A firm that rents out inspection equipment needs a small tethered underwater vehicle (ROV) with its own batteries, a camera, an imaging sonar and a gripper. Customers use it on dams, ship hulls, harbour walls and fish farms, and to search for and recover lost objects. Many are new to it. They drive it into walls, run it through silt and weed, and hand it back without rinsing it. Between hires one technician must get it ready with hand tools.

Pilots need to see, scan and grip in the same direction, from straight up to straight down. If the link or the power fails, the vehicle must come up by itself.

| Need | Target or limit |
|---|---|
| Volume | 150 a year |
| Working depth, fresh water and sea | 250 m, IP68 |
| Size, gripper pointing ahead | 1000 x 500 x 300 mm at most |
| Mass in air, carried by two people | 35 kg at most |
| View and grip | 90° up to 90° down |
| Objects to grip and bring back | 2 kg in air, up to 80 mm across |
| Station keeping | current of 1 m/s ahead, 0.5 m/s abeam |
| Endurance | 4 h at an average draw of 100 W |
| Batteries | 22.2 V nominal, for the firm's chargers; changed in 5 min without opening a sealed housing |
| Changing a damaged propulsion unit | 30 min |
| Tether, already owned | 4.5 mm, two-wire, 90 kg pull |
| Lost link or power | floats up in fresh water and sea |
| Factory cost with camera and sonar | 20,000 US dollars at most |

The designer's answer:

**What the brief asks of the structure**

1. *Pressure.* 250 m of sea is 2.5 MPa. I size for 3.1 MPa, or 305 m, since a hirer will overshoot.

2. *Drag.* Ahead at 1 m/s: ½ × 1025 × 1.2 × (0.44 × 0.265 m) × 1² = 72 N. Abeam at 0.5 m/s: about 35 N. The tether's drag comes on top.

3. *Gripper.* The find hangs 242 mm ahead of the head's axis and 87 mm below it, a lever of 257 mm at worst. 2 kg there gives 2 × 9.81 × 0.257 = 5.0 N m.

**Looking up and down without tipping the vehicle**

4. *One revolving head carries camera, lights, sonar and gripper.* Two alternatives lose:
   - A camera tilting behind a dome leaves sonar and gripper pointing ahead.
   - Pitching the whole vehicle needs more thrusters, which must work against a righting moment of about 7 N m (estimate) for as long as the pilot looks down.

   The head turns 110° down and 150° up.

5. *Six thrusters.* Four level ones give ahead, sideways and yaw; two upright ones give heave. At 46 N each and 32.5° toe-in, the level four give 4 × 46 × cos 32.5° = 155 N ahead and 99 N abeam. At 45° they would give 130 N each way, and the pods would stand outside the 440 mm width of the floats.

**A frame that takes the knocks**

6. *Two 5 mm side plates of 5052 aluminium*, 136 mm apart, carry hull, head, thrusters and batteries. Each plate's lower edge is bent out as a flange for an HDPE skid, so the plastic wears and not the plate.

7. *Floats are solid PVC foam of 250 kg/m³*, sold for 300 m. Hollow floats would be two more pressure hulls, and one crack would sink the vehicle. Most of the foam lies high and the batteries low, so the vehicle rights itself.

**Keeping 3.1 MPa out**

8. *The hull is a milled 6061-T6 box.* A tube is lighter for the pressure, but thirteen connectors, sensors and plugs would crowd its two end caps. The box gives them flat seats. Its lid is 9 mm thick over a room 112 mm wide. Unsupported, it would see about 0.63 × 3.1 × (112/9)² = 300 MPa, above the alloy's 276 MPa yield. Two 14 mm pillars from the floor prop it.

9. *Battery tubes are 65 mm across with a 2.5 mm wall.* Long-tube collapse is 69,000/(4 × 0.89) × (2.5/31.25)³ = 9.9 MPa. A 1.5 mm wall would fold at about 2 MPa.

10. *Thrusters have no turning seal.* A shaft seal in silt is the first thing that a rental unit would wear out. Ring magnets drive the propeller through a closed acetal cup, in which no eddy currents flow. Its 2 mm wall sees 3.1 × 15.5/2 = 24 MPa, against a yield of about 65 MPa. The motor gives 0.45 N m and the magnets slip at 1.5 N m, so weed stalls the propeller without breaking it. Ceramic bearings run in the water. The duct's ribs alone would keep ropes out but not a finger, as they leave 26 mm between hub and duct, and though thrusters are armed only in water, hands get there too, at launch and in the trim tank. So each duct half has three rings between its ribs. They cover 18% of the opening and leave gaps of 5.5 mm, and the blades run at least 13 mm behind the rings' outer faces; ISO 13857 asks for 10 mm behind a slot of up to 6 mm.

**Torque at each axis**

11. *Head pitch.* A gearmotor of 2 N m drives a worm and a 40-tooth wheel: 2 × 40 × 0.27 = 21.6 N m. At 305 m, seals and water thrust take an estimated 12.7 N m, and find and head 6, which leaves 2.9. A plain planetary drive would need a brake; this worm's lead angle of 4.8° locks itself while friction stays above 0.08.

12. *A clutch protects the worm when the gripper hits a wall.* Three disc springs press with 6600 N: 6600 × 0.11 × (17 + 14 mm) = 22.5 N m, or 88 N at the find. It must slip above 18.7 N m, or the head couldn't lift a find at depth.

13. *Wrist roll.* The gearmotor gives 4 N m, of which the seals take an estimated 1.75 at depth. Water pushes the spindle in with π/4 × 27² × 3.1 = 1775 N. In a pair of angular-contact bearings, the one that takes it is good for 8 kN. A slip ring makes the roll endless.

14. *Grip.* An M5 screw pulls one rod with 1200 N, and thrust bearings keep that load off the gearhead's shaft. Each jaw gets 600 × 11.3/45 = 150 N at its middle and about 75 N at its tip. The screw locks itself (3.3° of lead against 8° of friction), so a find stays held without power.

**Power and cables**

15. Each pack holds 22.2 V × 10.5 Ah = 233 Wh and feeds the three thrusters of its side, about 21 A at full power. Diodes join the packs for the electronics. Two relays drop on a stop command, or 1 s after the link is lost.

16. The tether plugs into a socket with a 90 kg strain collar on the hull's lid, and a two-wire modem inside carries the data. Six pod cables plug into the hull's sides. The head's cable passes the hollow port trunnion and is potted at both ends; loops inside the head take up its turn. Leads behind screwed caps have service loops.

**Making, at 150 a year**

The cost aim rules out tools for parts needed once per vehicle.
- Duct halves, 900 of each a year: injection moulded in PA6-GF30. Each half's mould parts at its ribs and rings, so both pull straight.
- Propellers, decks and head covers: printed in PA12 powder.
- Hull, head housing, lids and face: milled; the seal faces of the lids are cut last.
- Pods, caps, tubes, spindle and trunnions: turned, with one thread and O-ring pattern for all screwed end caps.
- Side plates, battery clamps, arms, cheeks and jaws: laser-cut, then bent or drilled.
- Skids: sawn from one extruded HDPE profile, which serves both sides when turned end for end.
- Foam: milled or routed from plank.
- Bought: motors, worm wheel, magnets, bearings, seals, cells, camera, sonar, beacon, connectors, computer, modem and anodes.

**Assembly and service**

1. Fit skid, battery clamps, weights and three thrusters to the starboard plate.
2. Add the filled hull, then the finished head on its trunnions.
3. Close the frame with the port plate; lead the head's cable into the hull and close the lid.
4. Add decks, handles and floats.
5. Slide in the batteries from astern, latch and plug them, and trim in a tank.

To change a thruster, take off the float (three screws), unplug the cable and undo the two lug screws. All six share pod, motor and duct; only propeller hand and arm differ.

**Check against the brief**

- Depth 250 m, IP68: to be tested; the housings are sized for 305 m, and the foam is sold for 300 m. Before release the stress round the hull's pillars and in the head's lid, 7 mm thick at its pocket, and the cups' creep and buckling must be worked out.
- Size: met; about 860 x 440 x 265 mm, over jaws, plugs and handles.
- Mass: to be tested. The specification is 27.0 kg; the buoyancy balance, 30 litres displaced, points to about 30 kg trimmed, or about 33 kg with the drop weight and its foam. The sea's trim weights add 0.75 kg, which leaves about 1 kg for the weight's release. The first unit must be weighed.
- View and grip: the range is met in the water, 110° down and 150° up. The torque at depth is to be tested, as its margin of 2.9 N m rests on estimates. On deck the head must stay up, since the jaws would reach 166 mm below the skids. After a power failure it may be locked pointing down, and the vehicle would tip when set down. So each hire's kit holds a stand of welded aluminium tube: two lipped rails, one under each skid, joined only under the stern. It holds the skids 250 mm up, which leaves 84 mm under the jaws, enough for an 80 mm find at their tips. The stand isn't in the model.
- Opening 80 mm: met, about 100 mm at the tips.
- 2 kg find: gripping it is to be tested. At the tips, 2 × 71 N × 0.2 friction = 28 N against 20 N, with the jaws fully open. Flying it back is missed: no thruster pitches the vehicle, and a find of 0.5 kg in water hangs it about 20° bow down. Heavier ones are hauled in by the tether. With the head turned up 150°, 2 kg of lead would lie over the hull, 49 mm ahead of the upright thrusters instead of 457 mm: 1.8 × 9.81 × 0.049 = 0.9 N m bow down, against 7 × sin 9° = 1.1 N m bow up from the head itself. Before release, flying like that must be tried in the tank, as the find's height takes about half the righting moment (estimate) and the tether rises close by.
- Current: to be tested; 155 N against 72 N ahead, 99 N against 35 N abeam, before tether drag and the duct rings' losses. Before release thrust and weed must be tested with the rings on.
- Endurance: to be tested; 466 Wh/100 W = 4.7 h.
- 22.2 V: met, six cells of 3.7 V. Whether the firm's chargers give 25.2 V and fit the packs' socket must be asked. Packs are changed whole, with no sealed housing opened. Battery and thruster changing times: to be tested.
- Tether pull: to be tested; 883 N over twelve lid screws is 74 N each. A sideways pull bends the socket's 77 mm stem with 68 N m, whose stress is still to be found. The plug for the 4.5 mm tether isn't in the model.
- Floating up: missed with a heavy find, otherwise to be tested. The reserve in fresh water is only 114 g and foam density scatters, so trim weights come off or go on in the tank. The tether's weight in water, which the firm must give, and the foam's squeeze at depth aren't in that figure and must be trimmed for. The sea needs 750 g more weight. With a find in the jaws that weighs more than the reserve in water, the target is missed: the grip stays locked and the vehicle stays down. Before release it needs a drop weight that lets go when link or power fails, with a pin that holds it until launch. To offset 2 kg of lead it must weigh 2 × (1 − 1/11.3) = 1.8 kg in water, which takes 1.8/0.75 = 2.4 litres more foam and brings the mass to about 33 kg. Still to be worked out, and not in the model, are the release with its pin and its feed from the hull, and places for weight and foam that keep the vehicle level before and after the drop.
- Volume: met by processes that need tools only for the ducts and the skids' profile.
- Cost: not costed; quotes must be added up before release. Printed covers, few tools and one thruster design serve it.
- Silt and no rinsing: to be tested. Anodes guard the aluminium, but trunnions, wrist and grip rod move in O-rings, whose wear must set when they are changed.
- Hand tools: met for thrusters and trim weights, which need only hex keys.

Other weak spots stay open. The clutch may slip at 20.5 N m if its friction falls to 0.10; should the need at depth prove higher, it takes stronger springs, and above 21.6 N m a stronger gearmotor too. The vehicle lies 4° bow down with the head level, and up to 9° bow up at the ends of its travel, which pilots must try in the tank.

design.py (build123d, millimetres) builds the pieces and their assembly, and ends with product, the parts list, where each made piece names the folder of its shop programs. Its other words: bodies: what moves as one, the first standing still; joins: how the copies of a body hold; joints: a tree, each at 0 in the pose drawn; stops: copies that meet at the end of a range; loops: pins that close a linkage; couples: gears, screws, belts and cables; cables: drawn only; order: each copy with the way it comes from, and how far; show: about six seconds of the product at work; along: threaded on before the wire is fixed; yearly: how many are made in a year; spec: the ratings, loads, sizes and flows of such a product; drives: what moves each axis; tools: tool points with their payload; balances: it walks, flies, swims or balances. Part 1 of 5:

FILE: design.py
"""Six-thruster inspection with a revolving camera head and a two-function grabber. The bow points to -y, port is +x."""

import functools
import math

from build123d import *


# ---------------------------------------------------------------- sizes
SIDES = (1, -1)  # port, starboard
UP, DOWN, AFT, FORE, PORT, STARBOARD = (0, 0, 1), (0, 0, -1), (0, 1, 0), (0, -1, 0), (1, 0, 0), (-1, 0, 0)
PITCH = {2.5: 0.45, 3: 0.5, 4: 0.7, 5: 0.8, 6: 1, 8: 1.25, 10: 1.5, 12: 1.75, 16: 2}  # ISO metric coarse
CLEAR = {2.5: 2.9, 3: 3.4, 4: 4.5, 5: 5.5, 6: 6.6}  # ISO 273 medium
SINK = 2.24  # ISO 10642 head, in diameters
CORD, GROOVE_W, GROOVE_DEPTH = 1.5, 2.15, 1.2  # radial O-rings, squeezed 20%
FACE_CORD, FACE_GROOVE_W, FACE_GROOVE_DEPTH = 2, 2.8, 1.55  # O-rings under lids
SPIGOT_SEAL, SPIGOT_THREAD, SOCKET_THREAD, SOCKET_END = 1.6, (7.35, 12), (6.5, 12.2), 14.35  # screwed end caps, from the shoulder
SPIGOT_PLAY = 0.09  # a side; the hard coats of spigot and bore take 0.03 of it
GLAND_L, LONG_GLAND_L, GLAND_HOLE, GLAND_TIP = 10, 18, 10.2, 9  # a cable penetrator's M10 thread; one with a back nut, and its hole; its height
OUTLET_Z = 7.8  # an elbow's cable above its seat
DISC_ANODE, DISC_ANODE_THREAD = (24, 8), 5.4
SPANNER_PIN = (2.5, 2.5)  # diameter and depth of the holes for a pin spanner

# Side plates
HEAD_Y, AXIS_Z, BOW_R = -215, 135, 104
TOP_Z = AXIS_Z + BOW_R
STERN_Y, STERN_R, PLATE_END_Y = 347, 50, 312
PLATE_IN, PLATE_T = 68, 5
PLATE_OUT = PLATE_IN + PLATE_T
KEEL_Z, KEEL_R, KEEL_ANGLE, KEEL_LEG, KEEL_Y = 35, 8, 48, 33.5, (-279, 298)  # the flange bent out under each battery
PLATE_WINDOWS = [(-42, -13, 88, 119), (13, 93, 88, 119), (226, 298, 84, 124),  # y0, y1, z0, z1
                 (-282, -160, 162, 200), (-240, -160, 208, 227), (-152, -84, 144, 228), (-62, 68, 144, 182), (-54, 68, 190, 218), (76, 182, 144, 200),
                 (192, 300, 150, 208), (-296, -260, 94, 154),
                 (-260, -110, 50, 76), (-100, 86, 50, 75), (96, 190, 50, 75)]  # behind floats, ducts and batteries
HEAD_CABLE_HOLE, GROMMET_D = (-93, 121), 20
ANODE_AT, ANODE_SIZE, ANODE_BOLTS = (262, 137), (60, 20, 10), (-20, 20)
TRIM_BOLTS, SPARE_HOLES = [(-76, 122), (120, 122), (118, 100)], [(-167, 122), (110, 122)]  # screws for more weights in the sea; threads for accessories
WEIGHT_AT, WEIGHT_SIZE, WEIGHT_BOLTS, WEIGHTS = (230, 53), (70, 30, 5), (-22, 22), 5  # a stack of trim weights on each plate

# Floats
FLOAT_X, FLOAT_WIDEST_Y, FLOAT_PLAN_R = 220, -18, 795
FLOAT_CROWN, FLOAT_EDGE_R, FLOAT_KEEL_Z, FLOAT_LAND = 2.5, 10, 133, 7
FLOAT_BILGE, FLOAT_ARCH = (16, 170), (52, 116)  # width and top of the bevel under the flank; radius and centre z of the arch beside the well
FLOAT_ARM_R = 22  # a smaller arch, over the vertical thruster's arm
FLOAT_STEPS_Y, FLOAT_STEP_Z = (-195, 175), 144  # the underside rises over the corner arms and the head's cable
SCOOP = [(55, -90), (55, -30), (63, 12, 60), (63, 55, 60), (54, 100), (46, 170), (46, 300)]  # radius, distance behind the duct's mouth, and blend
WELL = [(213, 146.5, 63.7), (228, 145.2, 62.2), (TOP_Z, 141.2, 57.7)]  # top, centre x and radius of each bore
FLOAT_BOLTS, FLOAT_SCREW_L = [(-74, 186), (125, 215), (300, 221)], 75
SLEEVE_D, SLEEVE_WALL = 12.7, 3.175  # half-inch tube
FLOAT_PEG = (90, 72, TOP_Z - (90 - PLATE_OUT) * math.tan(math.radians(FLOAT_CROWN)))  # it hangs by this hole while it is painted; a screw shuts it

# Hull, for 3.1 MPa at 305 m
HULL_Y, HULL_Z, HULL_WALL, HULL_FLOOR, LID_RIM, LID_BOSS = (-55, 215), (73, 144), 12, 8, 7, 7
LID_STEP, LID_PLAY = 2, 0.1  # each lid reaches so far into its room and props the walls
PILLAR_D, PILLARS_Y = 14, (24, 110)  # between floor and lid
HULL_MID, HULL_L = sum(HULL_Y) / 2, HULL_Y[1] - HULL_Y[0]
FLOOR_Z, CEILING_Z, LID_TOP = HULL_Z[0] + HULL_FLOOR, HULL_Z[1] - LID_STEP, HULL_Z[1] + LID_RIM
HULL_ROOM, BOSS_TOP = (2 * (PLATE_IN - HULL_WALL), HULL_L - 2 * HULL_WALL, 12), LID_TOP + LID_BOSS
HULL_SEAL = (2 * (PLATE_IN - HULL_WALL + 3), HULL_L - 2 * (HULL_WALL - 3), 15)
HULL_BOLTS = [(y, z) for y in (HULL_Y[0] + HULL_WALL / 2, HULL_Y[1] - HULL_WALL / 2) for z in (84, 106)]
LID_BOLTS = [(k * (PLATE_IN - 4.3), HULL_MID + 58 * i) for k in SIDES for i in range(-2, 3)] + [(0, HULL_Y[0] + 4.3), (0, HULL_Y[1] - 4.3)]
PORTS_Y, PORTS_Z, END_PORTS_Z = (-29, 52, 79), 105, 124
BATTERY_PORT_X, HEAD_PORT_X, SENSOR_PORT_Z, VENT_Z, TETHER_Y = 32, 34, 121, 96, 46
HULL_PORTS = [((k * PLATE_IN, y, PORTS_Z), (k, 0, 0)) for k in SIDES for y in PORTS_Y] + [((k * BATTERY_PORT_X, HULL_Y[1], END_PORTS_Z), AFT) for k in SIDES]
HEAD_PORT, HULL_ANODES = (HEAD_PORT_X, HULL_Y[0], END_PORTS_Z), [(k * BATTERY_PORT_X, HULL_Y[1], 92) for k in SIDES]
TRAY_T, POST_H, BOARD_T = 4, 30, 1.6
TRAY_TOP = FLOOR_Z + TRAY_T
TRAY_BOLTS = [(k * 41, y) for k in SIDES for y in (-6, 160)]
HULL_RELIEFS, HULL_RELIEF_DEPTH = [(92, 42, 7, (148, 104)), (50, 42, 7, (11.5, 104))], 5  # length, height, corner and middle of the pockets in each side
ESC_SPOTS, ESC_SIZE = [(k * 23, y) for k in SIDES for y in (-8, 50, 108)], (24, 52, 10)
MODULE_SPOTS, MODULE_SIZE = [(k * 19, 167) for k in SIDES], (34, 56, 13)
MODULE_EAR, MODULE_FOOT, MODULE_SOCKET, MODULE_PLUG_Y, POST_STUD = 4, 2.5, 2.5, 10, TRAY_T - 0.5
POWER_BOARD, POWER_Y = (92, 138), 46
CONTROL_BOARD, CONTROL_Y = (92, 76), 156
BOARD_EDGE = 5
# Plugs, from the middle of their boards
ESC_PLUGS, BATTERY_PLUGS = [(k * 35, y) for k in SIDES for y in (-46, -10, 44)], [(k * 20, 60) for k in SIDES]
PACK_FUSES = [(k * 20, 37) for k in SIDES]
POWER_PLUGS = {"head": (17, -62), "link": (0, 35)}
CONTROL_PLUGS = {"link": (0, -18), "tether": (-39, -16), "beacon": (0, 33), "depth": (-16, 31), "computer": (40, 14), "modem": (-40, 14), "leak": (39, -10)}
LEAK_PROBE, LEAK_AT = (6, 14, 2), (48, 146)

# Decks, handles and beacon
DECK_X, DECK_WALL, MID_DECK_Z, DECK_SEAM_Y, DECK_FRONT = PLATE_IN, 2.5, 221, 100, (-82, 196)
MID_DECK_BOLTS, STERN_DECK_BOLTS = [(-66, 194), (80, 209)], [(150, 222), (270, 222)]  # a key reaches each past the upright ducts
HANDLE_Y, HANDLE_SPAN, HANDLE_W, HANDLE_T, HANDLE_RISE = 37, 104, 12, 4.5, 28
RAIL_H, RAIL_L, RAIL_BOLTS = 16, 122, (-27, 27)
BEACON_Y, BEACON_D, BEACON_Z, BEACON_BOLT = 185, 57, (212, 258), 20

# Batteries and skids
BATTERY_X, BATTERY_Z, BATTERY_D, BATTERY_WALL, BATTERY_Y = 108, 45, 65, 2.5, (-278, 279)
BATTERY_L, BATTERY_SEAL_D = BATTERY_Y[1] - BATTERY_Y[0], 62
CAP_L, CAP_THREAD, LATCH_Z, LATCH_HOLE = 49, 62, -20, (6.4, 3)
CAP_POCKET, CAP_TURN = (24, 18, 3.2, 3.5), 45  # length, width, corner and depth of four grips, which stand so many degrees off the level
CAP_BOLT_R, KEY_PIN, KEY_DEPTH, KEY_AT, VALVE_AT = 18.2, (4, 20), 8, 0, 270  # the plug's key and the relief valve, in degrees from port
CAP_BORE, CAP_ANODE, CAP_ANODE_AT = 43, (22, 16, 4, 3), 270  # length, width, corner and thickness of the anode in a lower grip
SOCKET_D, SOCKET_FLATS, SOCKET_SUNK, SOCKET_L = 16, 20, 1.5, 25  # the socket's hexagon lies in a recess that is milled in line with the key pin
PLUG_D, PLUG_LUG_D, PLUG_DEPTH = 24, 4, 9  # the plug's insert, and the lug that keys it
CLAMP_Y, CLAMP_W, CLAMP_TAB, CLAMP_T, CLAMP_TOP, CLAMP_WRAP, CLAMP_PLAY = (-131, 149), 60, 51, 3, 118, 148, 0.5
CLAMP_BOLTS = [(y, z) for y in (-19, 19) for z in (92, 112)]
SKID_X, SKID_Y, SKID_RAMPS, SKID_BOLTS_Y, SKID_BOLT_LEG = 120, (-279, 287), (50, 60), (-248, -8, 25, 265), 28
SKID_HOLES, SKID_HOLE = [(-270, 10), (287, 10)], (4, 4)
CELL_D, CELL_L, CELL_RINGS, PAD_T, CAP_WALL, NOSE_DEPTH = 18.4, 65, 3, 6, 16, 61.5  # 18650 cells

# Thrusters: z runs along the axis from the duct's mouth, the nose is +z and the arm lies toward -x
DUCT_X, DUCT_Y, TOE_IN = 125.5, (-334, 294), 32.5
LIFT_X, LIFT_Z, LIFT_LEAN = 140, 224, 10
DUCT_R, THROAT_R, DUCT_SEAM, DUCT_L, DUCT_BOLT_R, RIBS = 61.5, 51, 28, 51, 56, 6
FLOOD_ANGLES, FLOOD_HOLE = (8, 34, 86, 112), (56.75, 2.5)  # degrees from each screw; radius and diameter of the holes in the trailing edge
AIR_HOLE = (54.6, 1.6)  # in the mouth, to each side of a screw
POD_D, POD_Z, POD_SEAL_D, TAIL_L = 44, (-131, -49), 39, 20
BULKHEAD_Z, MOTOR_D, MOTOR_L, MOTOR_BOLT_R = (-67.5, -63.35), 36, 50, 12.5
COLLAR_Z, COLLAR_T, COLLAR_D, COLLAR_BOLT_R, PINCH_R, LUG_BOLTS, ARM_T = -68, 14, 56, 25.2, 31.5, (42, 50.5), 10
MAGNET_Z, CARRIER_SCREW_Z, PROP_BOLT_R = (-42.5, -29.5), -46, 14
PROP_BEARINGS, STUB_SEAT, STUB_PIN, STUB_PIN_Z, STUB_END = (-12, -7), (-23, -14), (2, 12), -18.5, 3.5
STUB_PIN_HOLE = STUB_PIN[0] - 0.02
BLADE = [(21, 24, 4.5), (31, 28, 3.4), (41, 26, 2.5), (49.3, 16, 1.6)]  # radius, chord, thickness
BLADE_PITCH, BLADE_Z = 85, -25
CORNER_FOOT_Y, LIFT_FOOT_Z, FOOT_W = -241, 124, 24

# Head: origin on its axis, level
HEAD_UP, HEAD_RANGE = 6, (-110, 150)
HEAD_X, COVER_R, FACE_R, COVER_WALL, COVER_SEAM_Y = 66.5, (117, 103), (109, 95), 3, 43  # radii in the middle and at the edges
FACE_Y, FACE_Z = -72, 38
LIGHTS = [(k * x, z) for k in SIDES for x, z in ((43.5, 23.5), (43.5, -23.5))]
LASERS = [(k * 50, 0) for k in SIDES]
LIGHT_Y, LIGHT_D, LIGHT_T, OPTIC_D = -96, 18, 6, 12
WINDOW_Y, WINDOW_D, WINDOW_T, BEZEL_D, BEZEL_Z = -96, 30, 6, 36, (2.5, 11)
BEZEL_PITCH, BEZEL_THREAD = 1.5, (10, 2.4)  # before the window's seat
BEZEL_PILOT = (34.2, 4.7)  # diameter and end of its plain tip, which passes the tap's lead
BEZEL_PIN, BEZEL_PIN_R, LIGHT_LEAD = (1.5, 2), 15.7, 0.5  # holes for a pin spanner; the 30 degree lead-in for a window's O-ring
COVER_BOLTS, COVER_BOLT_R = (65, 105, 135, 225, 255, 285), 102  # degrees up from the bow
CHEEK_T, CHEEK_R = 8, 96
CHIN_NOTCH = 22
BOX_X, BOX_Y, BOX_Z, BOX_FLANGE, BOX_CORNER, BOX_BEVEL = 58, 98, (-57, 28), 10, 26, 10
ROOM_X, ROOM_Y, ROOM_Z, RIM_X = 44, (-50, 86), -48, BOX_X - 0.5
CHIN_FOAM_R, CHIN_FOAM_T = 103, 26
ROOM_MID, ROOM_L = sum(ROOM_Y) / 2, ROOM_Y[1] - ROOM_Y[0]
HEAD_SEAL, FACE_SEAL = (2 * ROOM_X + 6, ROOM_L + 6, 15), (120, 67, 16)
FACE_BOLTS = [(k * 62, z) for k in SIDES for z in (-33, 33)]
HEAD_LID_BOLTS = [(k * 53, y) for k in SIDES for y in (-52, 62)] + [(k * 25, BOX_Y - 4.3) for k in SIDES]
SONAR_PLATE_BOLTS, SONAR_BOLTS, SONAR_PLATE_T = [(k * 53, y) for k in SIDES for y in (-18, 18)], [(k * 22, y) for k in SIDES for y in (-45, 0)], 2.5
CHEEK_BOLTS = [(-40, -30), (45, 10), (45, -40)]
CHEEK_HOLES = [(38, 48, 22), (-14, 60, 22), (8, -61, 22), (70, -14, 20), (-30, -58, 13), (73, 28, 12)]  # y, z, radius
LED_BOLTS, CAMERA_BOLTS = [(k * 33, z) for k in SIDES for z in (-11, 11)], [(-13, -13), (13, 13)]
LED_BOARD, LED_BOARD_X, LASER_PLUG, LED_PLUG = (21, 56), 38.5, (6.5, -11), (-6.5, 0)
JOURNAL_D, BUSH_D, BUSH_L, TRUNNION_BOLT_R, TRUNNION_SEALS, TRUNNION_PILOT = 20, 24, 6, 16.5, (17.2, 20.6), 20
TRUNNION_LEAD = 0.4  # the 30 degree lead-in for the trunnions' O-rings, behind each bush
STOP_R, STOP_W, STOP_T, STOP_PIN, STOP_PAST = 28, 12, 6, (8, 16), 2  # the pins meet their stops so many degrees past the range
MODULE, TEETH, WORM_D, WORM_X, WHEEL_W, WHEEL_BORE, WHEEL_BACKLASH = 1.25, 40, 15, -25, 10, 16, 0.12
CLUTCH_D, CLUTCH_FLATS, STOP_PIN_HOLE = 44, 12, STOP_PIN[0] - 0.03
WORM_Z, WORM_LEAD = -(MODULE * TEETH + WORM_D) / 2, math.pi * MODULE
WORM_POST_Y, TILT_MOTOR_Y, TILT_BOLT_R, BRACKET_T, BRACKET_HALF, BRACKET_END = (-33, -19), 24.5, 13, 4, 18, 14
WORM_PIN, WORM_PIN_Y = (2.5, 10), 14.5
WORM_PIN_HOLE = WORM_PIN[0] - 0.02
WORM_BEARING, STEADY_BEARING, STEADY_Y = (8, 19, 6), (10, 19, 5), 18  # bore, outside and width; the steady bearing lies in the motor's wall
TILT_CASE = ((32, 38), (32, 19))  # diameter and length of the gearhead and of the flat motor behind it
MOTOR_TROUGH = (16, 62, 7.5, (WORM_X, 53), 1)  # width, length, corner, middle and depth of the motor's room in the floor
BRACKET_BOLTS, FOOT_BOLTS, SENSOR_X = [(8, -20), (8, 16)], [(-38.5, -12.8), (-38.5, 10.5)], -1
DRIVER_BOARD, DRIVER_AT, DRIVER_POST_H = (40, 98), (22.5, 4), 18
DRIVER_PLUGS = {"hull": (10.5, 21), "tilt": (-16, 20), "sensor": (-16, 3), "grabber": (-2, 44.8), "sonar": (16, 43), "switch": (16, 32), "camera": (-3, -44.5),
                "lights": (16, -40)}
DRIVER_POSTS = [(x, y) for x in (7.5, 31) for y in (-37, 41)]
SWITCH_AT, SWITCH_SIZE = (4, 68), (25, 25, 8.5)
SWITCH_BOLTS = [(k * 9, k * 9) for k in SIDES]
HEAD_ROOM, HEAD_WINDOW, HEAD_LID_POCKET = (2 * ROOM_X, ROOM_L, 12), (72, 48, 12, (0, -6)), (80, 98, 10, (0, 3), 3)  # width, length, corner, middle, depth
HEAD_RELIEFS, RELIEF_DEPTH = [(46, 34, (44, -16)), (58, 32, (-2, -35)), (16, 26, (-46, 0))], 8  # length, height and middle of the pockets in each side
BACK_RELIEF, BACK_RELIEF_DEPTH = (62, 50, 8, (0, -13)), 5
FACE_POCKET, FACE_POCKET_DEPTH, CAMERA_BOSS = (58, 60, 6), 22, 43
SONAR_PORT, GRABBER_PORT, HEAD_ANODE_AT = (-20, 66), (30, 66), (4, 68)
SONAR_W, SONAR_H, SONAR_NOSE, SONAR_DRUM_Y, SONAR_LEAD = 113, 29, (-102, -90), -16, (22, 36, 6)

# Grabber: z runs forward along its axis from under the head's axis, y is up
GRABBER_Z = -87
BODY_D, BODY_Z, BODY_SEAL_D, FLANGE_D, FLANGE_Z, FLANGE_BOLT_R = 48, (-22, 70), 41, 59, (42, 56, 76), 26.8
MOUNT_BOLT_X, MOUNT_BAR = 51, 10
CONE_END, WRIST_Z, HUB_Z = 130, (135, 154), 178
PIVOT_X, PIVOT_Z, JAW_T, FORK = 19, 197, 6, (48, 15.8, 8.4)  # fork: width, height, slot
ROLL_WALL_Z, ROLL_BOLT_R, ROLL_LUG_R, ROLL_CASE = (26, 30), 8.5, 15, ((26, 41), (22, 19))
WRIST_BEARINGS, SPINDLE_SEALS, SPINDLE_END, SPINDLE_PLAY = (59, 82), (117, 123), 164, 0.12
WRIST_NUT_Z, WRIST_THREAD = (55, WRIST_BEARINGS[0]), (54.5, WRIST_BEARINGS[0] - 0.3)
GRIP_MOTOR_Z, GRIP_SCREW_Z, GRIP_SHAFT = (46, 111), 73, (4, 2.9, 7)  # its shaft's diameter, tang and length
THRUST_BEARING, THRUST_WASHER, THRUST_ROOM, LEAD_COLLAR = (8, 16, 5), 1.5, 16.5, (116, 118)  # bore, outside and height; its housing washer; its bore
THRUST_END, GRIP_MOTOR_END = LEAD_COLLAR[1] + THRUST_BEARING[2], GRIP_MOTOR_Z[1] + 0.3
ROD_D, ROD_Z, ROD_SEALS, YOKE_L, CROSS_BOLT_R = 10, (147, 186.8), (149, 154), 17, 12.5
LEAD_D, LEAD_THREAD, ROD_NUT_Z, ROD_STUD, END_FLOAT = 5, (124.5, 137.5), 125.5, 7, 0.1
ROD_NECK, ROD_FLATS, ROD_FLATS_Z, HUB_FLOOR = 8, 6.5, 171, SPINDLE_END + 0.2 + GROOVE_W
TAIL_D, TAIL_SEAT_D, TAIL_SCREW_Z = 32, 24, 50.3
HEEL_X, HEEL_D, YOKE_T = 7.7, 7.5, FORK[2] - 0.2
HEEL_Z = ROD_Z[1] + YOKE_L / 2
HEEL_ROOT_R, HEEL_NECK_R = 3, 2  # where the heel's neck blends into the jaw, and into the heel
GRIP_RANGE = (-1.12, 5.4)  # the jaws' tips meet; the rod's shoulder meets the claw hub
ROD_SHOULDER = HUB_FLOOR - GRIP_RANGE[1]


def sin(degrees):
    return math.sin(math.radians(degrees))


def cos(degrees):
    return math.cos(math.radians(degrees))


def tan(degrees):
    return math.tan(math.radians(degrees))


def circle(r, count, start=0):
    return [(r * cos(start + 360 * i / count), r * sin(start + 360 * i / count)) for i in range(count)]


def corners(size, centre=(0, 0)):
    """The four screw places of a circuit board."""
    return [(centre[0] + i * (size[0] / 2 - BOARD_EDGE), centre[1] + j * (size[1] / 2 - BOARD_EDGE)) for i in SIDES for j in SIDES]


def ears(spots, size):
    """The two screw places of each module."""
    return [(x, y + j * (size[1] / 2 - MODULE_EAR)) for x, y in spots for j in SIDES]


def at(point, out):
    return Location(Plane(point, z_dir=out))


# ---------------------------------------------------------------- features
def outline(points, plane=Plane.XY):
    """A sketch through points; a third number makes the way to that point an arc of that radius, clockwise if positive."""
    with BuildSketch(plane) as sketch:
        with BuildLine():
            for a, b in zip(points, points[1:] + points[:1]):
                if len(b) == 3:
                    RadiusArc(a[:2], b[:2], b[2])
                elif math.dist(a[:2], b) > 1e-6:
                    Line(a[:2], b)
        make_face()
    return sketch.sketch


def rounded(points, radius, plane=Plane.XY):
    """A polygon whose corners have that radius, or their own as a third number."""
    with BuildSketch(plane) as sketch:
        add(outline([p[:2] for p in points]))
        for p in points:
            if r := (p[2] if len(p) == 3 else radius):
                fillet(sketch.vertices().sort_by_distance((p[0], p[1], 0))[0], r)
    return sketch.sketch


def turn(points, mode=Mode.ADD):
    """Revolves (radius, z) points about z."""
    revolve(outline(points, Plane.XZ), Axis.Z, mode=mode)


def slab(width, length, radius, centre, z0, z1, mode=Mode.ADD, plane=Plane.XY):
    """A rounded rectangle from z0 to z1 above the plane."""
    with BuildSketch(plane.offset(z0)) as sketch:
        with Locations(centre):
            RectangleRounded(width, length, radius) if radius else Rectangle(width, length)
    extrude(sketch.sketch, z1 - z0, dir=plane.z_dir, mode=mode)


def block(xs, ys, zs, mode=Mode.ADD):
    slab(xs[1] - xs[0], ys[1] - ys[0], 0, (sum(xs) / 2, sum(ys) / 2), *zs, mode=mode)


def rounds(points, out, profile, mode=Mode.SUBTRACT):
    """A (radius, depth) profile revolved at each point, going in against the direction out."""
    with BuildPart() as tool:
        turn([(0, -profile[0][1]), *((r, -depth) for r, depth in profile), (0, -profile[-1][1])])
    add([at(p, out) * tool.part for p in points], mode=mode)


def holes(points, out, d, depth, mode=Mode.SUBTRACT):
    rounds(points, out, [(d / 2, 0), (d / 2, depth)], mode)


def tapped(points, out, d, depth):
    """Blind threads, with the tap drill's run-out and point."""
    core, floor = (d - PITCH[d]) / 2, depth + 2 * PITCH[d]
    rounds(points, out, [(d / 2, 0), (d / 2, depth), (core, depth), (core, floor), (0, floor + core / tan(59))])


def blind(spots, d, depth):
    """Drilled holes that end in the drill's point; each spot is a mouth and the way out of it."""
    for point, out in spots:
        rounds([point], out, [(d / 2, -0.5), (d / 2, depth), (0, depth + d / 2 / tan(59))])


def radial(r, z, count, start=0):
    """Spots round a cylinder."""
    return [((r * x, r * y, z), (x, y, 0)) for x, y in circle(1, count, start)]


def countersunk(points, out, d, depth):
    head, hole = SINK * d / 2, CLEAR[d] / 2
    rounds(points, out, [(head, 0), (hole, head - hole), (hole, depth)])


def seal_groove(seal, centre, z, plane=Plane.XY):
    """The groove for a lid's O-ring, sunk into a face at z above the plane."""
    width, length, radius = seal
    with BuildSketch(plane.offset(z)) as sketch:
        with Locations(centre):
            RectangleRounded(width + FACE_GROOVE_W, length + FACE_GROOVE_W, radius + FACE_GROOVE_W / 2)
            RectangleRounded(width - FACE_GROOVE_W, length - FACE_GROOVE_W, radius - FACE_GROOVE_W / 2, mode=Mode.SUBTRACT)
    extrude(sketch.sketch, FACE_GROOVE_DEPTH, dir=-plane.z_dir, mode=Mode.SUBTRACT)


def lid_step(room, middle, z):
    """The part of a lid that enters its room, under the seal face at z."""
    width, length, radius = room
    slab(width - 2 * LID_PLAY, length - 2 * LID_PLAY, radius + 0.5, (0, middle), z - LID_STEP, z)


def grooves(r, bore, starts):
    """Points of O-ring grooves, with z rising, on a shaft of radius r that seals in that bore."""
    root = bore / 2 - GROOVE_DEPTH
    return [p for z in starts for p in ((r, z), (root, z), (root, z + GROOVE_W), (r, z + GROOVE_W))]


def spigot(d, z, way):
    """Points from the shoulder to the tip of an end cap: an O-ring that seals in d, then a thread 1 mm smaller, of pitch 1."""
    r, thread, (start, end) = d / 2 - SPIGOT_PLAY, (d - 1) / 2, SPIGOT_THREAD
    points = [(r, 0), *grooves(r, d, [SPIGOT_SEAL]), (r, start - GROOVE_W), (thread - 0.8, start - GROOVE_W), (thread - 0.8, start), (thread, start),
              (thread, end - 0.7), (thread - 0.7, end)]
    return [(x, z + way * s) for x, s in points]


def socket(d, z, way):
    """Points from the mouth inward of the bore that takes such a cap."""
    thread, (start, end) = (d - 1) / 2, SOCKET_THREAD
    points = [(d / 2 + 0.5, 0), (d / 2, 1), (d / 2, start - 0.5), (thread, start), (thread, end), (thread + 0.25, end), (thread + 0.25, SOCKET_END)]
    return [(x, z + way * s) for x, s in points]


def hexagon(flats, z0, z1, mode=Mode.ADD):
    with BuildSketch(Plane.XY.offset(z0)) as sketch:
        RegularPolygon(flats / 2, 6, major_radius=False)
    extrude(sketch.sketch, z1 - z0, mode=mode)


# ---------------------------------------------------------------- standard parts
KEY = {2.5: 2, 3: 2.5, 4: 3, 5: 4, 6: 5}


def shank(d, length):
    return [(d / 2, 0.12 * d - length), (0.38 * d, -length), (0, -length)]


@functools.cache
def make_cap_screw(d, length):
    r = {2.5: 2.25, 3: 2.75, 4: 3.5, 5: 4.25, 6: 5}[d]
    with BuildPart() as screw:
        turn([(0, d), (0.9 * r, d), (r, 0.9 * d), (r, 0), (d / 2, 0), *shank(d, length)])
        hexagon(KEY[d], 0.45 * d, d, Mode.SUBTRACT)
    return screw.part


@functools.cache
def make_button_screw(d, length):
    r, high = 0.95 * d, 0.55 * d
    with BuildPart() as screw:
        turn([(0, high), (0.4 * d, high), (r, 0.15 * high, 1.2 * d), (r, 0), (d / 2, 0), *shank(d, length)])
        hexagon(0.6 * d, 0.4 * high, high, Mode.SUBTRACT)
    return screw.part


@functools.cache
def make_countersunk_screw(d, length):
    r = SINK * d / 2
    with BuildPart() as screw:
        turn([(0, 0), (r, 0), (d / 2, d / 2 - r), *shank(d, length)])
        hexagon(0.6 * d, -0.44 * d, 0, Mode.SUBTRACT)
    return screw.part


@functools.cache
def make_set_screw(d, length):
    with BuildPart() as screw:
        turn([(0, 0), (d / 2, 0), *shank(d, length)])
        hexagon(d / 2, -0.39 * length, 0, Mode.SUBTRACT)
    return screw.part


def make_shoulder_screw(d, length, thread, reach):
    with BuildPart() as screw:
        turn([(0, 4), (4.2, 4), (4.5, 3.7), (4.5, 0), (d / 2, 0), (d / 2, -length), (thread / 2, -length), *shank(thread, length + reach)])
        hexagon(3, 1.5, 4, Mode.SUBTRACT)
    return screw.part


def make_tapping_screw(length):
    with BuildPart() as screw:
        turn([(0, 2.4), (1.8, 2.4), (2.75, 1.3), (2.75, 0), (1.45, 0), (1.45, 2.3 - length), (0.3, -length), (0, -length)])
        for size in ((2.9, 0.7), (0.7, 2.9)):
            slab(*size, 0, (0, 0), 1.1, 2.4, Mode.SUBTRACT)
    return screw.part


def make_nut(d, flats, high, collar=0.0, dome=False):
    """A plain nut, one with a nylon collar, or a dome nut."""
    r, edge = flats / 2, flats / 16
    with BuildPart() as nut:
        hexagon(flats, 0, high)
        turn([(0, 0), (r, 0), (r * 1.16, edge), (r * 1.16, high - edge), (r, high), (0, high)], Mode.INTERSECT)
        if dome:
            turn([(0, high), (0.95 * r, high), (0.95 * r, high + collar - 0.95 * r), (0, high + collar, -0.95 * r)])
        elif collar:
            turn([(0, high), (0.94 * r, high), (0.8 * r, high + collar), (0, high + collar)])
        holes([(0, 0, 0)], DOWN, d, high + (2 if dome else collar))
    return nut.part


def make_ring(bore, outside, high):
    with BuildPart() as ring:
        turn([(bore / 2, 0), (outside / 2, 0), (outside / 2, high), (bore / 2, high)])
    return ring.part


def make_insert():
    with BuildPart() as insert:
        turn([(2, 0), (2.5, 0), (2.5, -6), (2, -6)])
    return insert.part


def make_bearing_inner(bore, outside, wide):
    return make_ring(bore, bore + 0.32 * (outside - bore), wide)


def make_bearing_outer(bore, outside, wide):
    r, inside = outside / 2, bore / 2 + 0.19 * (outside - bore)
    with BuildPart() as ring:
        turn([(inside, 0), (r - 0.3, 0), (r, 0.3), (r, wide - 0.3), (r - 0.3, wide), (inside, wide)])
    return ring.part


def make_o_ring(bore):
    with BuildPart() as ring:
        Torus((bore + CORD) / 2, CORD / 2)
    return ring.part


def make_lid_seal(seal):
    width, length, radius = seal
    with BuildPart() as ring:
        with BuildSketch(mode=Mode.PRIVATE) as path:
            RectangleRounded(width, length, radius)
        way = path.wire()
        with BuildSketch(Plane(way @ 0, z_dir=way % 0)):
            Circle(FACE_CORD / 2)
        sweep(path=way)
    return ring.part


def make_dowel(d, length):
    with BuildPart() as pin:
        turn([(0, 0), (0.4 * d, 0), (d / 2, 0.1 * d), (d / 2, length - 0.1 * d), (0.4 * d, length), (0, length)])
    return pin.part


def make_post(high, stud):
    """A hexagonal M3 spacer, male below and female above."""
    with BuildPart() as post:
        hexagon(5.5, 0, high)
        turn([(0, 0), (1.5, 0), *shank(3, stud)])
        holes([(0, 0, high)], UP, 3, 7)
    return post.part


def make_penetrator(flats=16, thread=GLAND_L):
    """A straight M10 lead-through with its own face seal, which seals at any angle. The cable is potted in it; its crimped cores are threaded
    through the wall singly, then latched into their plug."""
    with BuildPart() as gland:
        turn([(0, 0), (5, 0), *shank(10, thread)])
        hexagon(flats, 0, 3.5)
        turn([(0, 3.5), (5.5, 3.5), (4.5, GLAND_TIP), (0, GLAND_TIP)])
    return gland.part


def make_elbow():
    """A lead-through whose cable leaves toward -x; the pod is turned in its clamp to aim it."""
    with BuildPart() as gland:
        turn([(0, 0), (5, 0), *shank(10, GLAND_L)])
        hexagon(14, 0, 3.5)
        turn([(0, 3.5), (5.5, 3.5), (5.5, OUTLET_Z + 1.2), (2.5, OUTLET_Z + 4.2, -3), (0, OUTLET_Z + 4.2)])
        holes([(0, 0, OUTLET_Z)], PORT, 8, 11, Mode.ADD)
    return gland.part


def make_lock_nut(bore, outside, high, slot):
    """A shaft nut with four slots for a hook spanner and a tab."""
    with BuildPart() as nut:
        turn([(bore / 2, 0), (outside / 2 - 2, 0), (outside / 2, 1), (outside / 2, high), (bore / 2, high)])
        for x, y in circle(outside / 2, 4):
            slab(*((4, slot) if abs(x) > 1 else (slot, 4)), 0, (x, y), 0, high, Mode.SUBTRACT)
    return nut.part


def make_relief_valve():
    """Lets gas out of a battery, and is unscrewed to bleed it before it is opened"""
    with BuildPart() as valve:
        turn([(0, 3), (4, 3), (4.5, 2.5), (4.5, 0), (3, 0), *shank(6, 12)])
        hexagon(4, 0.5, 3, Mode.SUBTRACT)
    return valve.part


def make_anode():
    with BuildPart() as anode:
        slab(*ANODE_SIZE[:2], 6, (0, 0), 0, ANODE_SIZE[2])
        holes([(x, 0, 0) for x in ANODE_BOLTS], DOWN, CLEAR[4], ANODE_SIZE[2])
    return anode.part


def make_cap_anode():
    with BuildPart() as anode:
        slab(*CAP_ANODE[:3], (0, 0), 0, CAP_ANODE[3])
        countersunk([(0, 0, CAP_ANODE[3])], UP, 3, CAP_ANODE[3])
    return anode.part


def make_grommet():
    """A flanged rubber bush, slit to go round the cable, drawn as it is before it is pushed into the side plate."""
    r = GROMMET_D / 2 + 0.2
    with BuildPart() as grommet:
        turn([(4.5, -PLATE_T), (r - 0.5, -PLATE_T), (r, 1 - PLATE_T), (r, 0), (r + 1.8, 0), (r + 0.8, 1.5), (4.5, 1.5)])
    return grommet.part


def make_leak_probe():
    """Two contacts under a sponge"""
    with BuildPart() as probe:
        slab(*LEAK_PROBE[:2], 1, (0, 0), 0, LEAK_PROBE[2])
    return probe.part


def make_connector():
    """A wet-mate M12 bulkhead connector with its keyed plug and locking sleeve."""
    with BuildPart() as connector:
        turn([(0, 0), (6, 0), *shank(12, HULL_WALL + 1)])
        hexagon(20, 0, 7)
        turn([(0, 7), (9, 7), (9, 16), (8, 17), (6, 17), (4.5, 22), (0, 22)])
    return connector.part


def make_tether_socket():
    high = TOP_Z - 4 - BOSS_TOP
    with BuildPart() as stem:
        turn([(0, 0), (8, 0), *shank(16, BOSS_TOP - CEILING_Z)])
        hexagon(24, 0, 8)
        turn([(0, 8), (10, 8), (10, high - 20), (10.5, high - 20), (10.5, high - 1), (9.5, high), (7.5, high), (7.5, high - 8), (0, high - 8)])
    return stem.part


def make_port_plug(sensor):
    """An M10 vacuum plug, or the depth sensor with its open port."""
    with BuildPart() as plug:
        turn([(0, 0), (5, 0), *shank(10, HULL_WALL + 1)])
        hexagon(16, 0, 6)
        if sensor:
            turn([(0, 6), (6, 6), (6, 10), (2, 10), (2, 7), (0, 7)])
    return plug.part


def make_module(size, ethernet=False):
    """An electronic unit on a heat spreader, with a screw ear at each end and a keyed socket on top."""
    width, length, high = size
    with BuildPart() as unit:
        slab(width, length, 2, (0, 0), 0, MODULE_FOOT)
        slab(width, length - 4 * MODULE_EAR, 1, (0, 0), MODULE_FOOT, high - 3)
        for j in SIDES[:1 + ethernet]:
            slab(width - 10, 6, 0, (0, j * MODULE_PLUG_Y), high - 3, high)
            slab(width - 12, 4, 0, (0, j * MODULE_PLUG_Y), high - MODULE_SOCKET, high, Mode.SUBTRACT)
        holes([(x, y, 0) for x, y in ears([(0, 0)], size)], DOWN, CLEAR[3], MODULE_FOOT)
    return unit.part


SWITCH_PORTS = {"power": (9, -3), "hull": (0, -9), "camera": (-9, 2), "sonar": (-2, 9)}


def make_switch():
    """A small Ethernet switch with four keyed sockets"""
    with BuildPart() as unit:
        slab(*SWITCH_SIZE[:2], 2, (0, 0), 0, MODULE_FOOT)
        slab(9, 9, 0.5, (0, 0), MODULE_FOOT, MODULE_FOOT + 2)
        for x, y in SWITCH_PORTS.values():
            slab(*((4, 8) if abs(x) > abs(y) else (8, 4)), 0, (x, y), MODULE_FOOT, SWITCH_SIZE[2])
        holes([(x, y, 0) for x, y in SWITCH_BOLTS], DOWN, CLEAR[3], MODULE_FOOT)
    return unit.part


def make_board(size, bolts):
    with BuildPart() as board:
        slab(*size, 3, (0, 0), 0, BOARD_T)
        holes([(x, y, BOARD_T) for x, y in bolts], UP, 3.2, BOARD_T)
    return board.part


# ---------------------------------------------------------------- frame
def keel_point(leg, under=0.0):
    """(x, z) on the keel flange, leg beyond its bend and so far under its upper face."""
    r = KEEL_R + under
    return (PLATE_OUT + KEEL_R - r * cos(KEEL_ANGLE) + leg * sin(KEEL_ANGLE), KEEL_Z - r * sin(KEEL_ANGLE) - leg * cos(KEEL_ANGLE))


STOP_MIDDLE, STOP_HALF = sum(HEAD_RANGE) / 2 + 180, 180 - (HEAD_RANGE[1] - HEAD_RANGE[0]) / 2 - STOP_PAST  # degrees up from the bow, and to each side
STOP_BOLTS = (-20, 20)
STOP_SPOTS = [(HEAD_Y - STOP_R * cos(STOP_MIDDLE + a), AXIS_Z + STOP_R * sin(STOP_MIDDLE + a)) for a in STOP_BOLTS]
TRUNNION_BOLTS = [(HEAD_Y + y, AXIS_Z + z) for y, z in circle(TRUNNION_BOLT_R, 4, 45)]
ANODE_SPOTS = [(ANODE_AT[0] + y, ANODE_AT[1]) for y in ANODE_BOLTS]
WEIGHT_SPOTS = [(WEIGHT_AT[0] + y, WEIGHT_AT[1]) for y in WEIGHT_BOLTS]
ARM_BOLTS = ([(y + j * FOOT_W / 4, AXIS_Z) for y in (CORNER_FOOT_Y, sum(DUCT_Y) - CORNER_FOOT_Y)
              for j in SIDES] + [(0, LIFT_FOOT_Z + j * FOOT_W / 4) for j in SIDES])
RAIL_Z = MID_DECK_Z + RAIL_H / 2
LATCH_Y = BATTERY_Y[1] - LATCH_Z
KEEL_OUT = (cos(KEEL_ANGLE), 0, sin(KEEL_ANGLE))


def plate_sketch():
    """The flat of a side plate above its bend, in y and z."""
    chin = AXIS_Z - math.sqrt(BOW_R**2 - (KEEL_Y[0] - HEAD_Y) ** 2)
    with BuildSketch() as sketch:
        add(outline([(KEEL_Y[0], KEEL_Z), (KEEL_Y[0], chin), (HEAD_Y, TOP_Z, BOW_R), (STERN_Y - STERN_R, TOP_Z), (STERN_Y, TOP_Z - STERN_R, STERN_R),
                     (STERN_Y - 11, 154, 70), (PLATE_END_Y + 10, 154), (PLATE_END_Y, 144, -10), (PLATE_END_Y, KEEL_Z + 3), (KEEL_Y[1], KEEL_Z + 3),
                     (KEEL_Y[1], KEEL_Z)]))
        for y0, y1, z0, z1 in PLATE_WINDOWS:
            with Locations(((y0 + y1) / 2, (z0 + z1) / 2)):
                RectangleRounded(y1 - y0, z1 - z0, 6, mode=Mode.SUBTRACT)
        with Locations(HEAD_CABLE_HOLE):
            Circle(GROMMET_D / 2, mode=Mode.SUBTRACT)
    return sketch.sketch


@functools.cache
def make_port_plate():
    def outside(spots):
        return [(PLATE_OUT, y, z) for y, z in spots]

    with BuildPart() as plate:
        extrude(Plane.YZ.offset(PLATE_IN) * plate_sketch(), PLATE_T, dir=PORT)
        keel = [(PLATE_OUT, KEEL_Z), (*keel_point(0), -KEEL_R), keel_point(KEEL_LEG), keel_point(KEEL_LEG, PLATE_T), keel_point(0, PLATE_T),
                (PLATE_IN, KEEL_Z, KEEL_R + PLATE_T)]
        extrude(outline(keel, Plane.XZ.offset(-KEEL_Y[0])), KEEL_Y[1] - KEEL_Y[0], dir=AFT)
        holes(outside([(HEAD_Y, AXIS_Z)]), PORT, TRUNNION_PILOT, PLATE_T)
        holes(outside(HULL_BOLTS), PORT, CLEAR[5], PLATE_T)
        holes(outside(STOP_SPOTS + ANODE_SPOTS + SPARE_HOLES + [(c + y, z) for c in CLAMP_Y for y, z in CLAMP_BOLTS]), PORT, 4, PLATE_T)
        holes(outside(FLOAT_BOLTS + TRIM_BOLTS + WEIGHT_SPOTS), PORT, 5, PLATE_T)
        holes(outside([(LATCH_Y, BATTERY_Z)]), PORT, 8, PLATE_T)
        countersunk(outside(TRUNNION_BOLTS + MID_DECK_BOLTS + STERN_DECK_BOLTS), PORT, 4, PLATE_T)
        countersunk(outside([(HANDLE_Y + y, RAIL_Z) for y in RAIL_BOLTS]), PORT, 5, PLATE_T)
        countersunk([(PLATE_IN, y, z) for y, z in ARM_BOLTS], STARBOARD, 5, PLATE_T)
        x, z = keel_point(SKID_BOLT_LEG)
        holes([(x, y, z) for y in SKID_BOLTS_Y], KEEL_OUT, 4, PLATE_T)
    return plate.part


def mirrored(piece):
    with BuildPart() as other:
        add(piece)
        mirror(about=Plane.YZ, mode=Mode.REPLACE)
    return other.part


def make_starboard_plate():
    return mirrored(make_port_plate())


def make_stop():
    """Lying flat as it is cut, about the head's axis; each end takes the stop pin on a flat"""
    def end(r, j):
        angle = j * (STOP_HALF - math.degrees(math.asin(STOP_PIN[0] / 2 / r)))
        return (r * cos(angle), r * sin(angle))

    inner, outer = STOP_R - STOP_W / 2, STOP_R + STOP_W / 2
    with BuildPart() as stop:
        extrude(outline([end(inner, -1), end(outer, -1), (*end(outer, 1), -outer), end(inner, 1), (*end(inner, -1), inner)]), STOP_T, dir=UP)
        countersunk([(STOP_R * cos(a), STOP_R * sin(a), STOP_T) for a in STOP_BOLTS], UP, 4, STOP_T)
    return stop.part


def make_trim_weight():
    """Low and astern, against the head's weight. Weights are added or taken off in the tank, as the foam's density scatters"""
    with BuildPart() as weight:
        slab(*WEIGHT_SIZE[:2], 0, (0, 0), 0, WEIGHT_SIZE[2])
        holes([(x, 0, 0) for x in WEIGHT_BOLTS], DOWN, CLEAR[5], WEIGHT_SIZE[2])
    return weight.part

def skid_section():
    """(x, z) of the strip that lies on the keel flange and cradles a battery."""
    cradle, heel, toe = BATTERY_D / 2, keel_point(KEEL_LEG + 0.3, PLATE_T), keel_point(SKID_BOLT_LEG - 7)
    lean = math.degrees(math.atan2(toe[1] - BATTERY_Z, toe[0] - BATTERY_X))
    return [(SKID_X, 0), (heel[0] + heel[1] * tan(KEEL_ANGLE), 0), heel, keel_point(KEEL_LEG + 0.3), toe,
            (BATTERY_X + cradle * cos(lean), BATTERY_Z + cradle * sin(lean)),
            (SKID_X, BATTERY_Z - math.sqrt(cradle**2 - (SKID_X - BATTERY_X) ** 2), -cradle)]


SKID_SEAT, SKID_BORE = 2.7, (11, 7)  # the screw heads' tops above the keel flange; diameter and depth of the drilled holes over them


@functools.cache
def make_port_skid():
    with BuildPart() as skid:
        extrude(outline(skid_section(), Plane.XZ.offset(50 - KEEL_Y[0])), KEEL_Y[1] - KEEL_Y[0] + 100, dir=AFT)
        for y, ramp, way in zip(SKID_Y, SKID_RAMPS, SIDES):
            split(bisect_by=Plane((0, y, 0), z_dir=(0, way * cos(ramp), sin(ramp))))
        (x, z), r, head = keel_point(SKID_BOLT_LEG, -SKID_SEAT), SKID_BORE[0] / 2, 4 * SINK / 2
        seats = [(x, y, z) for y in SKID_BOLTS_Y]
        rounds(seats, KEEL_OUT, [(r, -SKID_BORE[1]), (r, (head - r) / tan(59)), (head, 0)])
        countersunk(seats, KEEL_OUT, 4, SKID_SEAT)
        blind([((SKID_X, y, z), PORT) for y, z in SKID_HOLES], *SKID_HOLE)
    return skid.part


def make_starboard_skid():
    return mirrored(make_port_skid())


def make_battery_clamp():
    """About the battery's axis, which is y. The band keeps the tube in its skid, and lets it slide out astern."""
    r, t, x0 = BATTERY_D / 2 + CLAMP_PLAY, CLAMP_T, PLATE_OUT - BATTERY_X
    end, top = 90 - CLAMP_WRAP, CLAMP_TOP - BATTERY_Z
    with BuildPart() as clamp:
        side = [(x0, top), (x0, r + 2 * t), (x0 + 2 * t, r, -2 * t), (0, r), (r * cos(end), r * sin(end), r), ((r + t) * cos(end), (r + t) * sin(end)),
                (0, r + t, -r - t), (x0 + 2 * t, r + t), (x0 + t, r + 2 * t, t), (x0 + t, top)]
        extrude(outline(side, Plane.XZ), CLAMP_W / 2, both=True)
        for k in SIDES:
            block((x0, x0 + 4 * t), sorted((k * CLAMP_TAB / 2, k * CLAMP_W)), (0, top), Mode.SUBTRACT)
        holes([(x0 + t, y, z - BATTERY_Z) for y, z in CLAMP_BOLTS], PORT, CLEAR[4], t)
    return clamp.part


def thruster_places():
    """Port bow, stern and vertical, then the same to starboard."""
    places = []
    for k in SIDES:
        for y, j in zip(DUCT_Y, (-1, 1)):
            places.append(Plane((k * DUCT_X, y, AXIS_Z), x_dir=(k * cos(TOE_IN), j * sin(TOE_IN), 0), z_dir=(-k * sin(TOE_IN), j * cos(TOE_IN), 0)))
        places.append(Plane((k * LIFT_X, 0, LIFT_Z), x_dir=(k * cos(LIFT_LEAN), 0, sin(LIFT_LEAN)), z_dir=(-k * sin(LIFT_LEAN), 0, cos(LIFT_LEAN))))
    return places


THRUSTERS = thruster_places()


def scoop(thruster):
    """The room in a float for a corner thruster and its wash."""
    with BuildPart() as room:
        revolve(rounded([(r, -behind, *blend) for r, behind, *blend in ((0, SCOOP[0][1]), *SCOOP, (0, SCOOP[-1][1]))], 0, Plane.XZ), Axis.Z)
    return at(thruster.origin, thruster.z_dir) * room.part


def land(thruster):
    """The scoop's outline near the side plate, cut straight through so that no knife edge is left."""
    rim = section(scoop(thruster), Plane.YZ.offset(PLATE_OUT + FLOAT_LAND), mode=Mode.PRIVATE).face().outer_wire().offset_2d(0.06)
    return Face(Wire([Edge.make_spline([edge @ (i / 16) for i in range(17)]) for edge in rim.edges()]))


def bilge():
    """The ring that bevels the lower edge of the port float's flank."""
    wide, top = FLOAT_BILGE
    (r0, z0), (r1, z1) = ((FLOAT_PLAN_R + (z - top) * wide / (top - FLOAT_KEEL_Z), z) for z in (FLOAT_KEEL_Z - 10, top + 10))
    with BuildPart() as ring:
        turn([(r0, z0), (r1, z1), (r1, z0)])
    return Pos(FLOAT_X - FLOAT_PLAN_R, FLOAT_WIDEST_Y) * Rot(0, 0, 180) * ring.part


@functools.cache
def float_body():
    """The port float before it is drilled."""
    side = [(HEAD_Y - BOW_R, AXIS_Z), (HEAD_Y, TOP_Z, BOW_R), (STERN_Y - STERN_R, TOP_Z), (STERN_Y, TOP_Z - STERN_R, STERN_R), (STERN_Y, 120),
            (HEAD_Y - BOW_R, 120)]
    with BuildPart() as body:
        extrude(outline(side, Plane.YZ.offset(PLATE_OUT)).face(), 160, dir=PORT, taper=FLOAT_CROWN)
        with Locations((FLOAT_X - FLOAT_PLAN_R, FLOAT_WIDEST_Y, TOP_Z)):
            Cylinder(FLOAT_PLAN_R, 2 * TOP_Z, rotation=(0, 0, 180), mode=Mode.INTERSECT)
        flank = body.faces().filter_by(GeomType.CYLINDER).sort_by(SortBy.AREA)[-1]
        fillet([e for e in flank.edges() if e.center().Z > FLOAT_KEEL_Z], FLOAT_EDGE_R)
        split(bisect_by=Plane.XY.offset(FLOAT_KEEL_Z))
        add(bilge(), mode=Mode.SUBTRACT)
        for y, k in zip(FLOAT_STEPS_Y, SIDES):
            block((0, 2 * FLOAT_X), sorted((y, y - k * STERN_Y)), (0, FLOAT_STEP_Z), Mode.SUBTRACT)
        for thruster in THRUSTERS[:2]:
            add(scoop(thruster), mode=Mode.SUBTRACT)
            extrude(land(thruster), FLOAT_LAND + 1, dir=STARBOARD, mode=Mode.SUBTRACT)
        for z, x, radius in WELL:
            holes([(x, 0, z)], UP, 2 * radius, z)
        holes([(WELL[0][1], 0, FLOAT_ARCH[1])], STARBOARD, 2 * FLOAT_ARCH[0], FLOAT_X)
        holes([(0, 0, FLOAT_ARCH[1])], STARBOARD, 2 * FLOAT_ARM_R, WELL[0][1])
    return body.part


FLOAT_UP, SLEEVE_HOLE, PEG_HOLE = (sin(FLOAT_CROWN), 0, cos(FLOAT_CROWN)), round(SLEEVE_D + 0.2, 1), (2.2, 11)


@functools.cache
def make_port_float():
    """Solid closed-cell buoyancy foam."""
    with BuildPart() as foam:
        add(float_body())
        holes([(PLATE_OUT, y, z) for y, z in FLOAT_BOLTS], STARBOARD, SLEEVE_HOLE, FLOAT_X)
        blind([(FLOAT_PEG, FLOAT_UP)], *PEG_HOLE)
    return foam.part


def make_starboard_float():
    return mirrored(make_port_float())


def make_sleeve():
    """Bonded in the foam; a float screw clamps it to the side plate"""
    return make_ring(SLEEVE_D - 2 * SLEEVE_WALL, SLEEVE_D, FLOAT_SCREW_L - PLATE_T)


def make_hull():
    with BuildPart() as hull:
        slab(2 * PLATE_IN, HULL_L, 3, (0, HULL_MID), *HULL_Z)
        slab(*HULL_ROOM, (0, HULL_MID), FLOOR_Z, HULL_Z[1], Mode.SUBTRACT)
        holes([(0, y, CEILING_Z) for y in PILLARS_Y], UP, PILLAR_D, CEILING_Z - FLOOR_Z, Mode.ADD)
        seal_groove(HULL_SEAL, (0, HULL_MID), HULL_Z[1])
        tapped([(x, y, HULL_Z[1]) for x, y in LID_BOLTS], UP, 4, 10.2)
        tapped([(x, y, FLOOR_Z) for x, y in TRAY_BOLTS], UP, 3, 4.8)
        for k in SIDES:
            tapped([(k * PLATE_IN, y, z) for y, z in HULL_BOLTS], (k, 0, 0), 5, 12.5)
            for relief in HULL_RELIEFS:
                slab(*relief, k * (PLATE_IN - HULL_RELIEF_DEPTH), k * PLATE_IN, Mode.SUBTRACT, Plane.YZ)
        for point, out in HULL_PORTS:
            holes([point], out, 12, HULL_WALL + 4)
        holes([(0, HULL_Y[1], z) for z in (SENSOR_PORT_Z, VENT_Z)], AFT, 10, HULL_WALL)
        holes([HEAD_PORT], FORE, GLAND_HOLE, HULL_WALL)
        tapped(HULL_ANODES, AFT, 4, DISC_ANODE_THREAD)
    return hull.part


def make_hull_lid():
    with BuildPart() as lid:
        slab(2 * PLATE_IN - 0.4, HULL_L, 3, (0, HULL_MID), HULL_Z[1], LID_TOP)
        lid_step(HULL_ROOM, HULL_MID, HULL_Z[1])
        holes([(x, y, LID_TOP) for x, y in LID_BOLTS], UP, CLEAR[4], LID_RIM)
        holes([(0, PILLARS_Y[1], BOSS_TOP)], UP, 2 * PILLAR_D, LID_BOSS, Mode.ADD)
        for y, d in ((TETHER_Y, 16), (BEACON_Y, 10)):
            holes([(0, y, BOSS_TOP)], UP, d + 16, LID_BOSS, Mode.ADD)
            holes([(0, y, BOSS_TOP)], UP, d, BOSS_TOP - CEILING_Z)
    return lid.part


POSTS = corners(POWER_BOARD, (0, POWER_Y)) + corners(CONTROL_BOARD, (0, CONTROL_Y))
TRAY_WINDOWS = [(0, -11, 17, 44), (0, 67, 17, 60), *((k * 42.5, 50, 10, 96) for k in SIDES)]  # x, y, width, length
MODULE_BOLTS = ears(ESC_SPOTS, ESC_SIZE) + ears(MODULE_SPOTS, MODULE_SIZE)


def make_tray():
    """Carries all the hull's electronics and leads their heat into its floor"""
    with BuildPart() as tray:
        slab(104, HULL_L - 2 * HULL_WALL - 6, 10, (0, HULL_MID), 0, TRAY_T)
        holes([(0, y, TRAY_T) for y in PILLARS_Y], UP, PILLAR_D + 3, TRAY_T)
        for x, y, width, length in TRAY_WINDOWS:
            slab(width, length, 3, (x, y), 0, TRAY_T, Mode.SUBTRACT)
        holes([(x, y, TRAY_T) for x, y in TRAY_BOLTS], UP, CLEAR[3], TRAY_T)
        holes([(x, y, TRAY_T) for x, y in POSTS + MODULE_BOLTS], UP, 3, TRAY_T)
    return tray.part


def make_power_board():
    with BuildPart() as board:
        add(make_board(POWER_BOARD, corners(POWER_BOARD)))
        middle, stern = (y - POWER_Y for y in PILLARS_Y)
        holes([(0, middle, BOARD_T)], UP, PILLAR_D + 1.5, BOARD_T)
        slab(PILLAR_D + 1.5, 2 * (PILLAR_D + 1.5), PILLAR_D / 2, (0, stern + (PILLAR_D + 1.5) / 2), 0, BOARD_T, Mode.SUBTRACT)
        holes([(x, y, BOARD_T) for x, y in PACK_FUSES], UP, 2.4, BOARD_T)  # the fuse holders' pegs
    return board.part
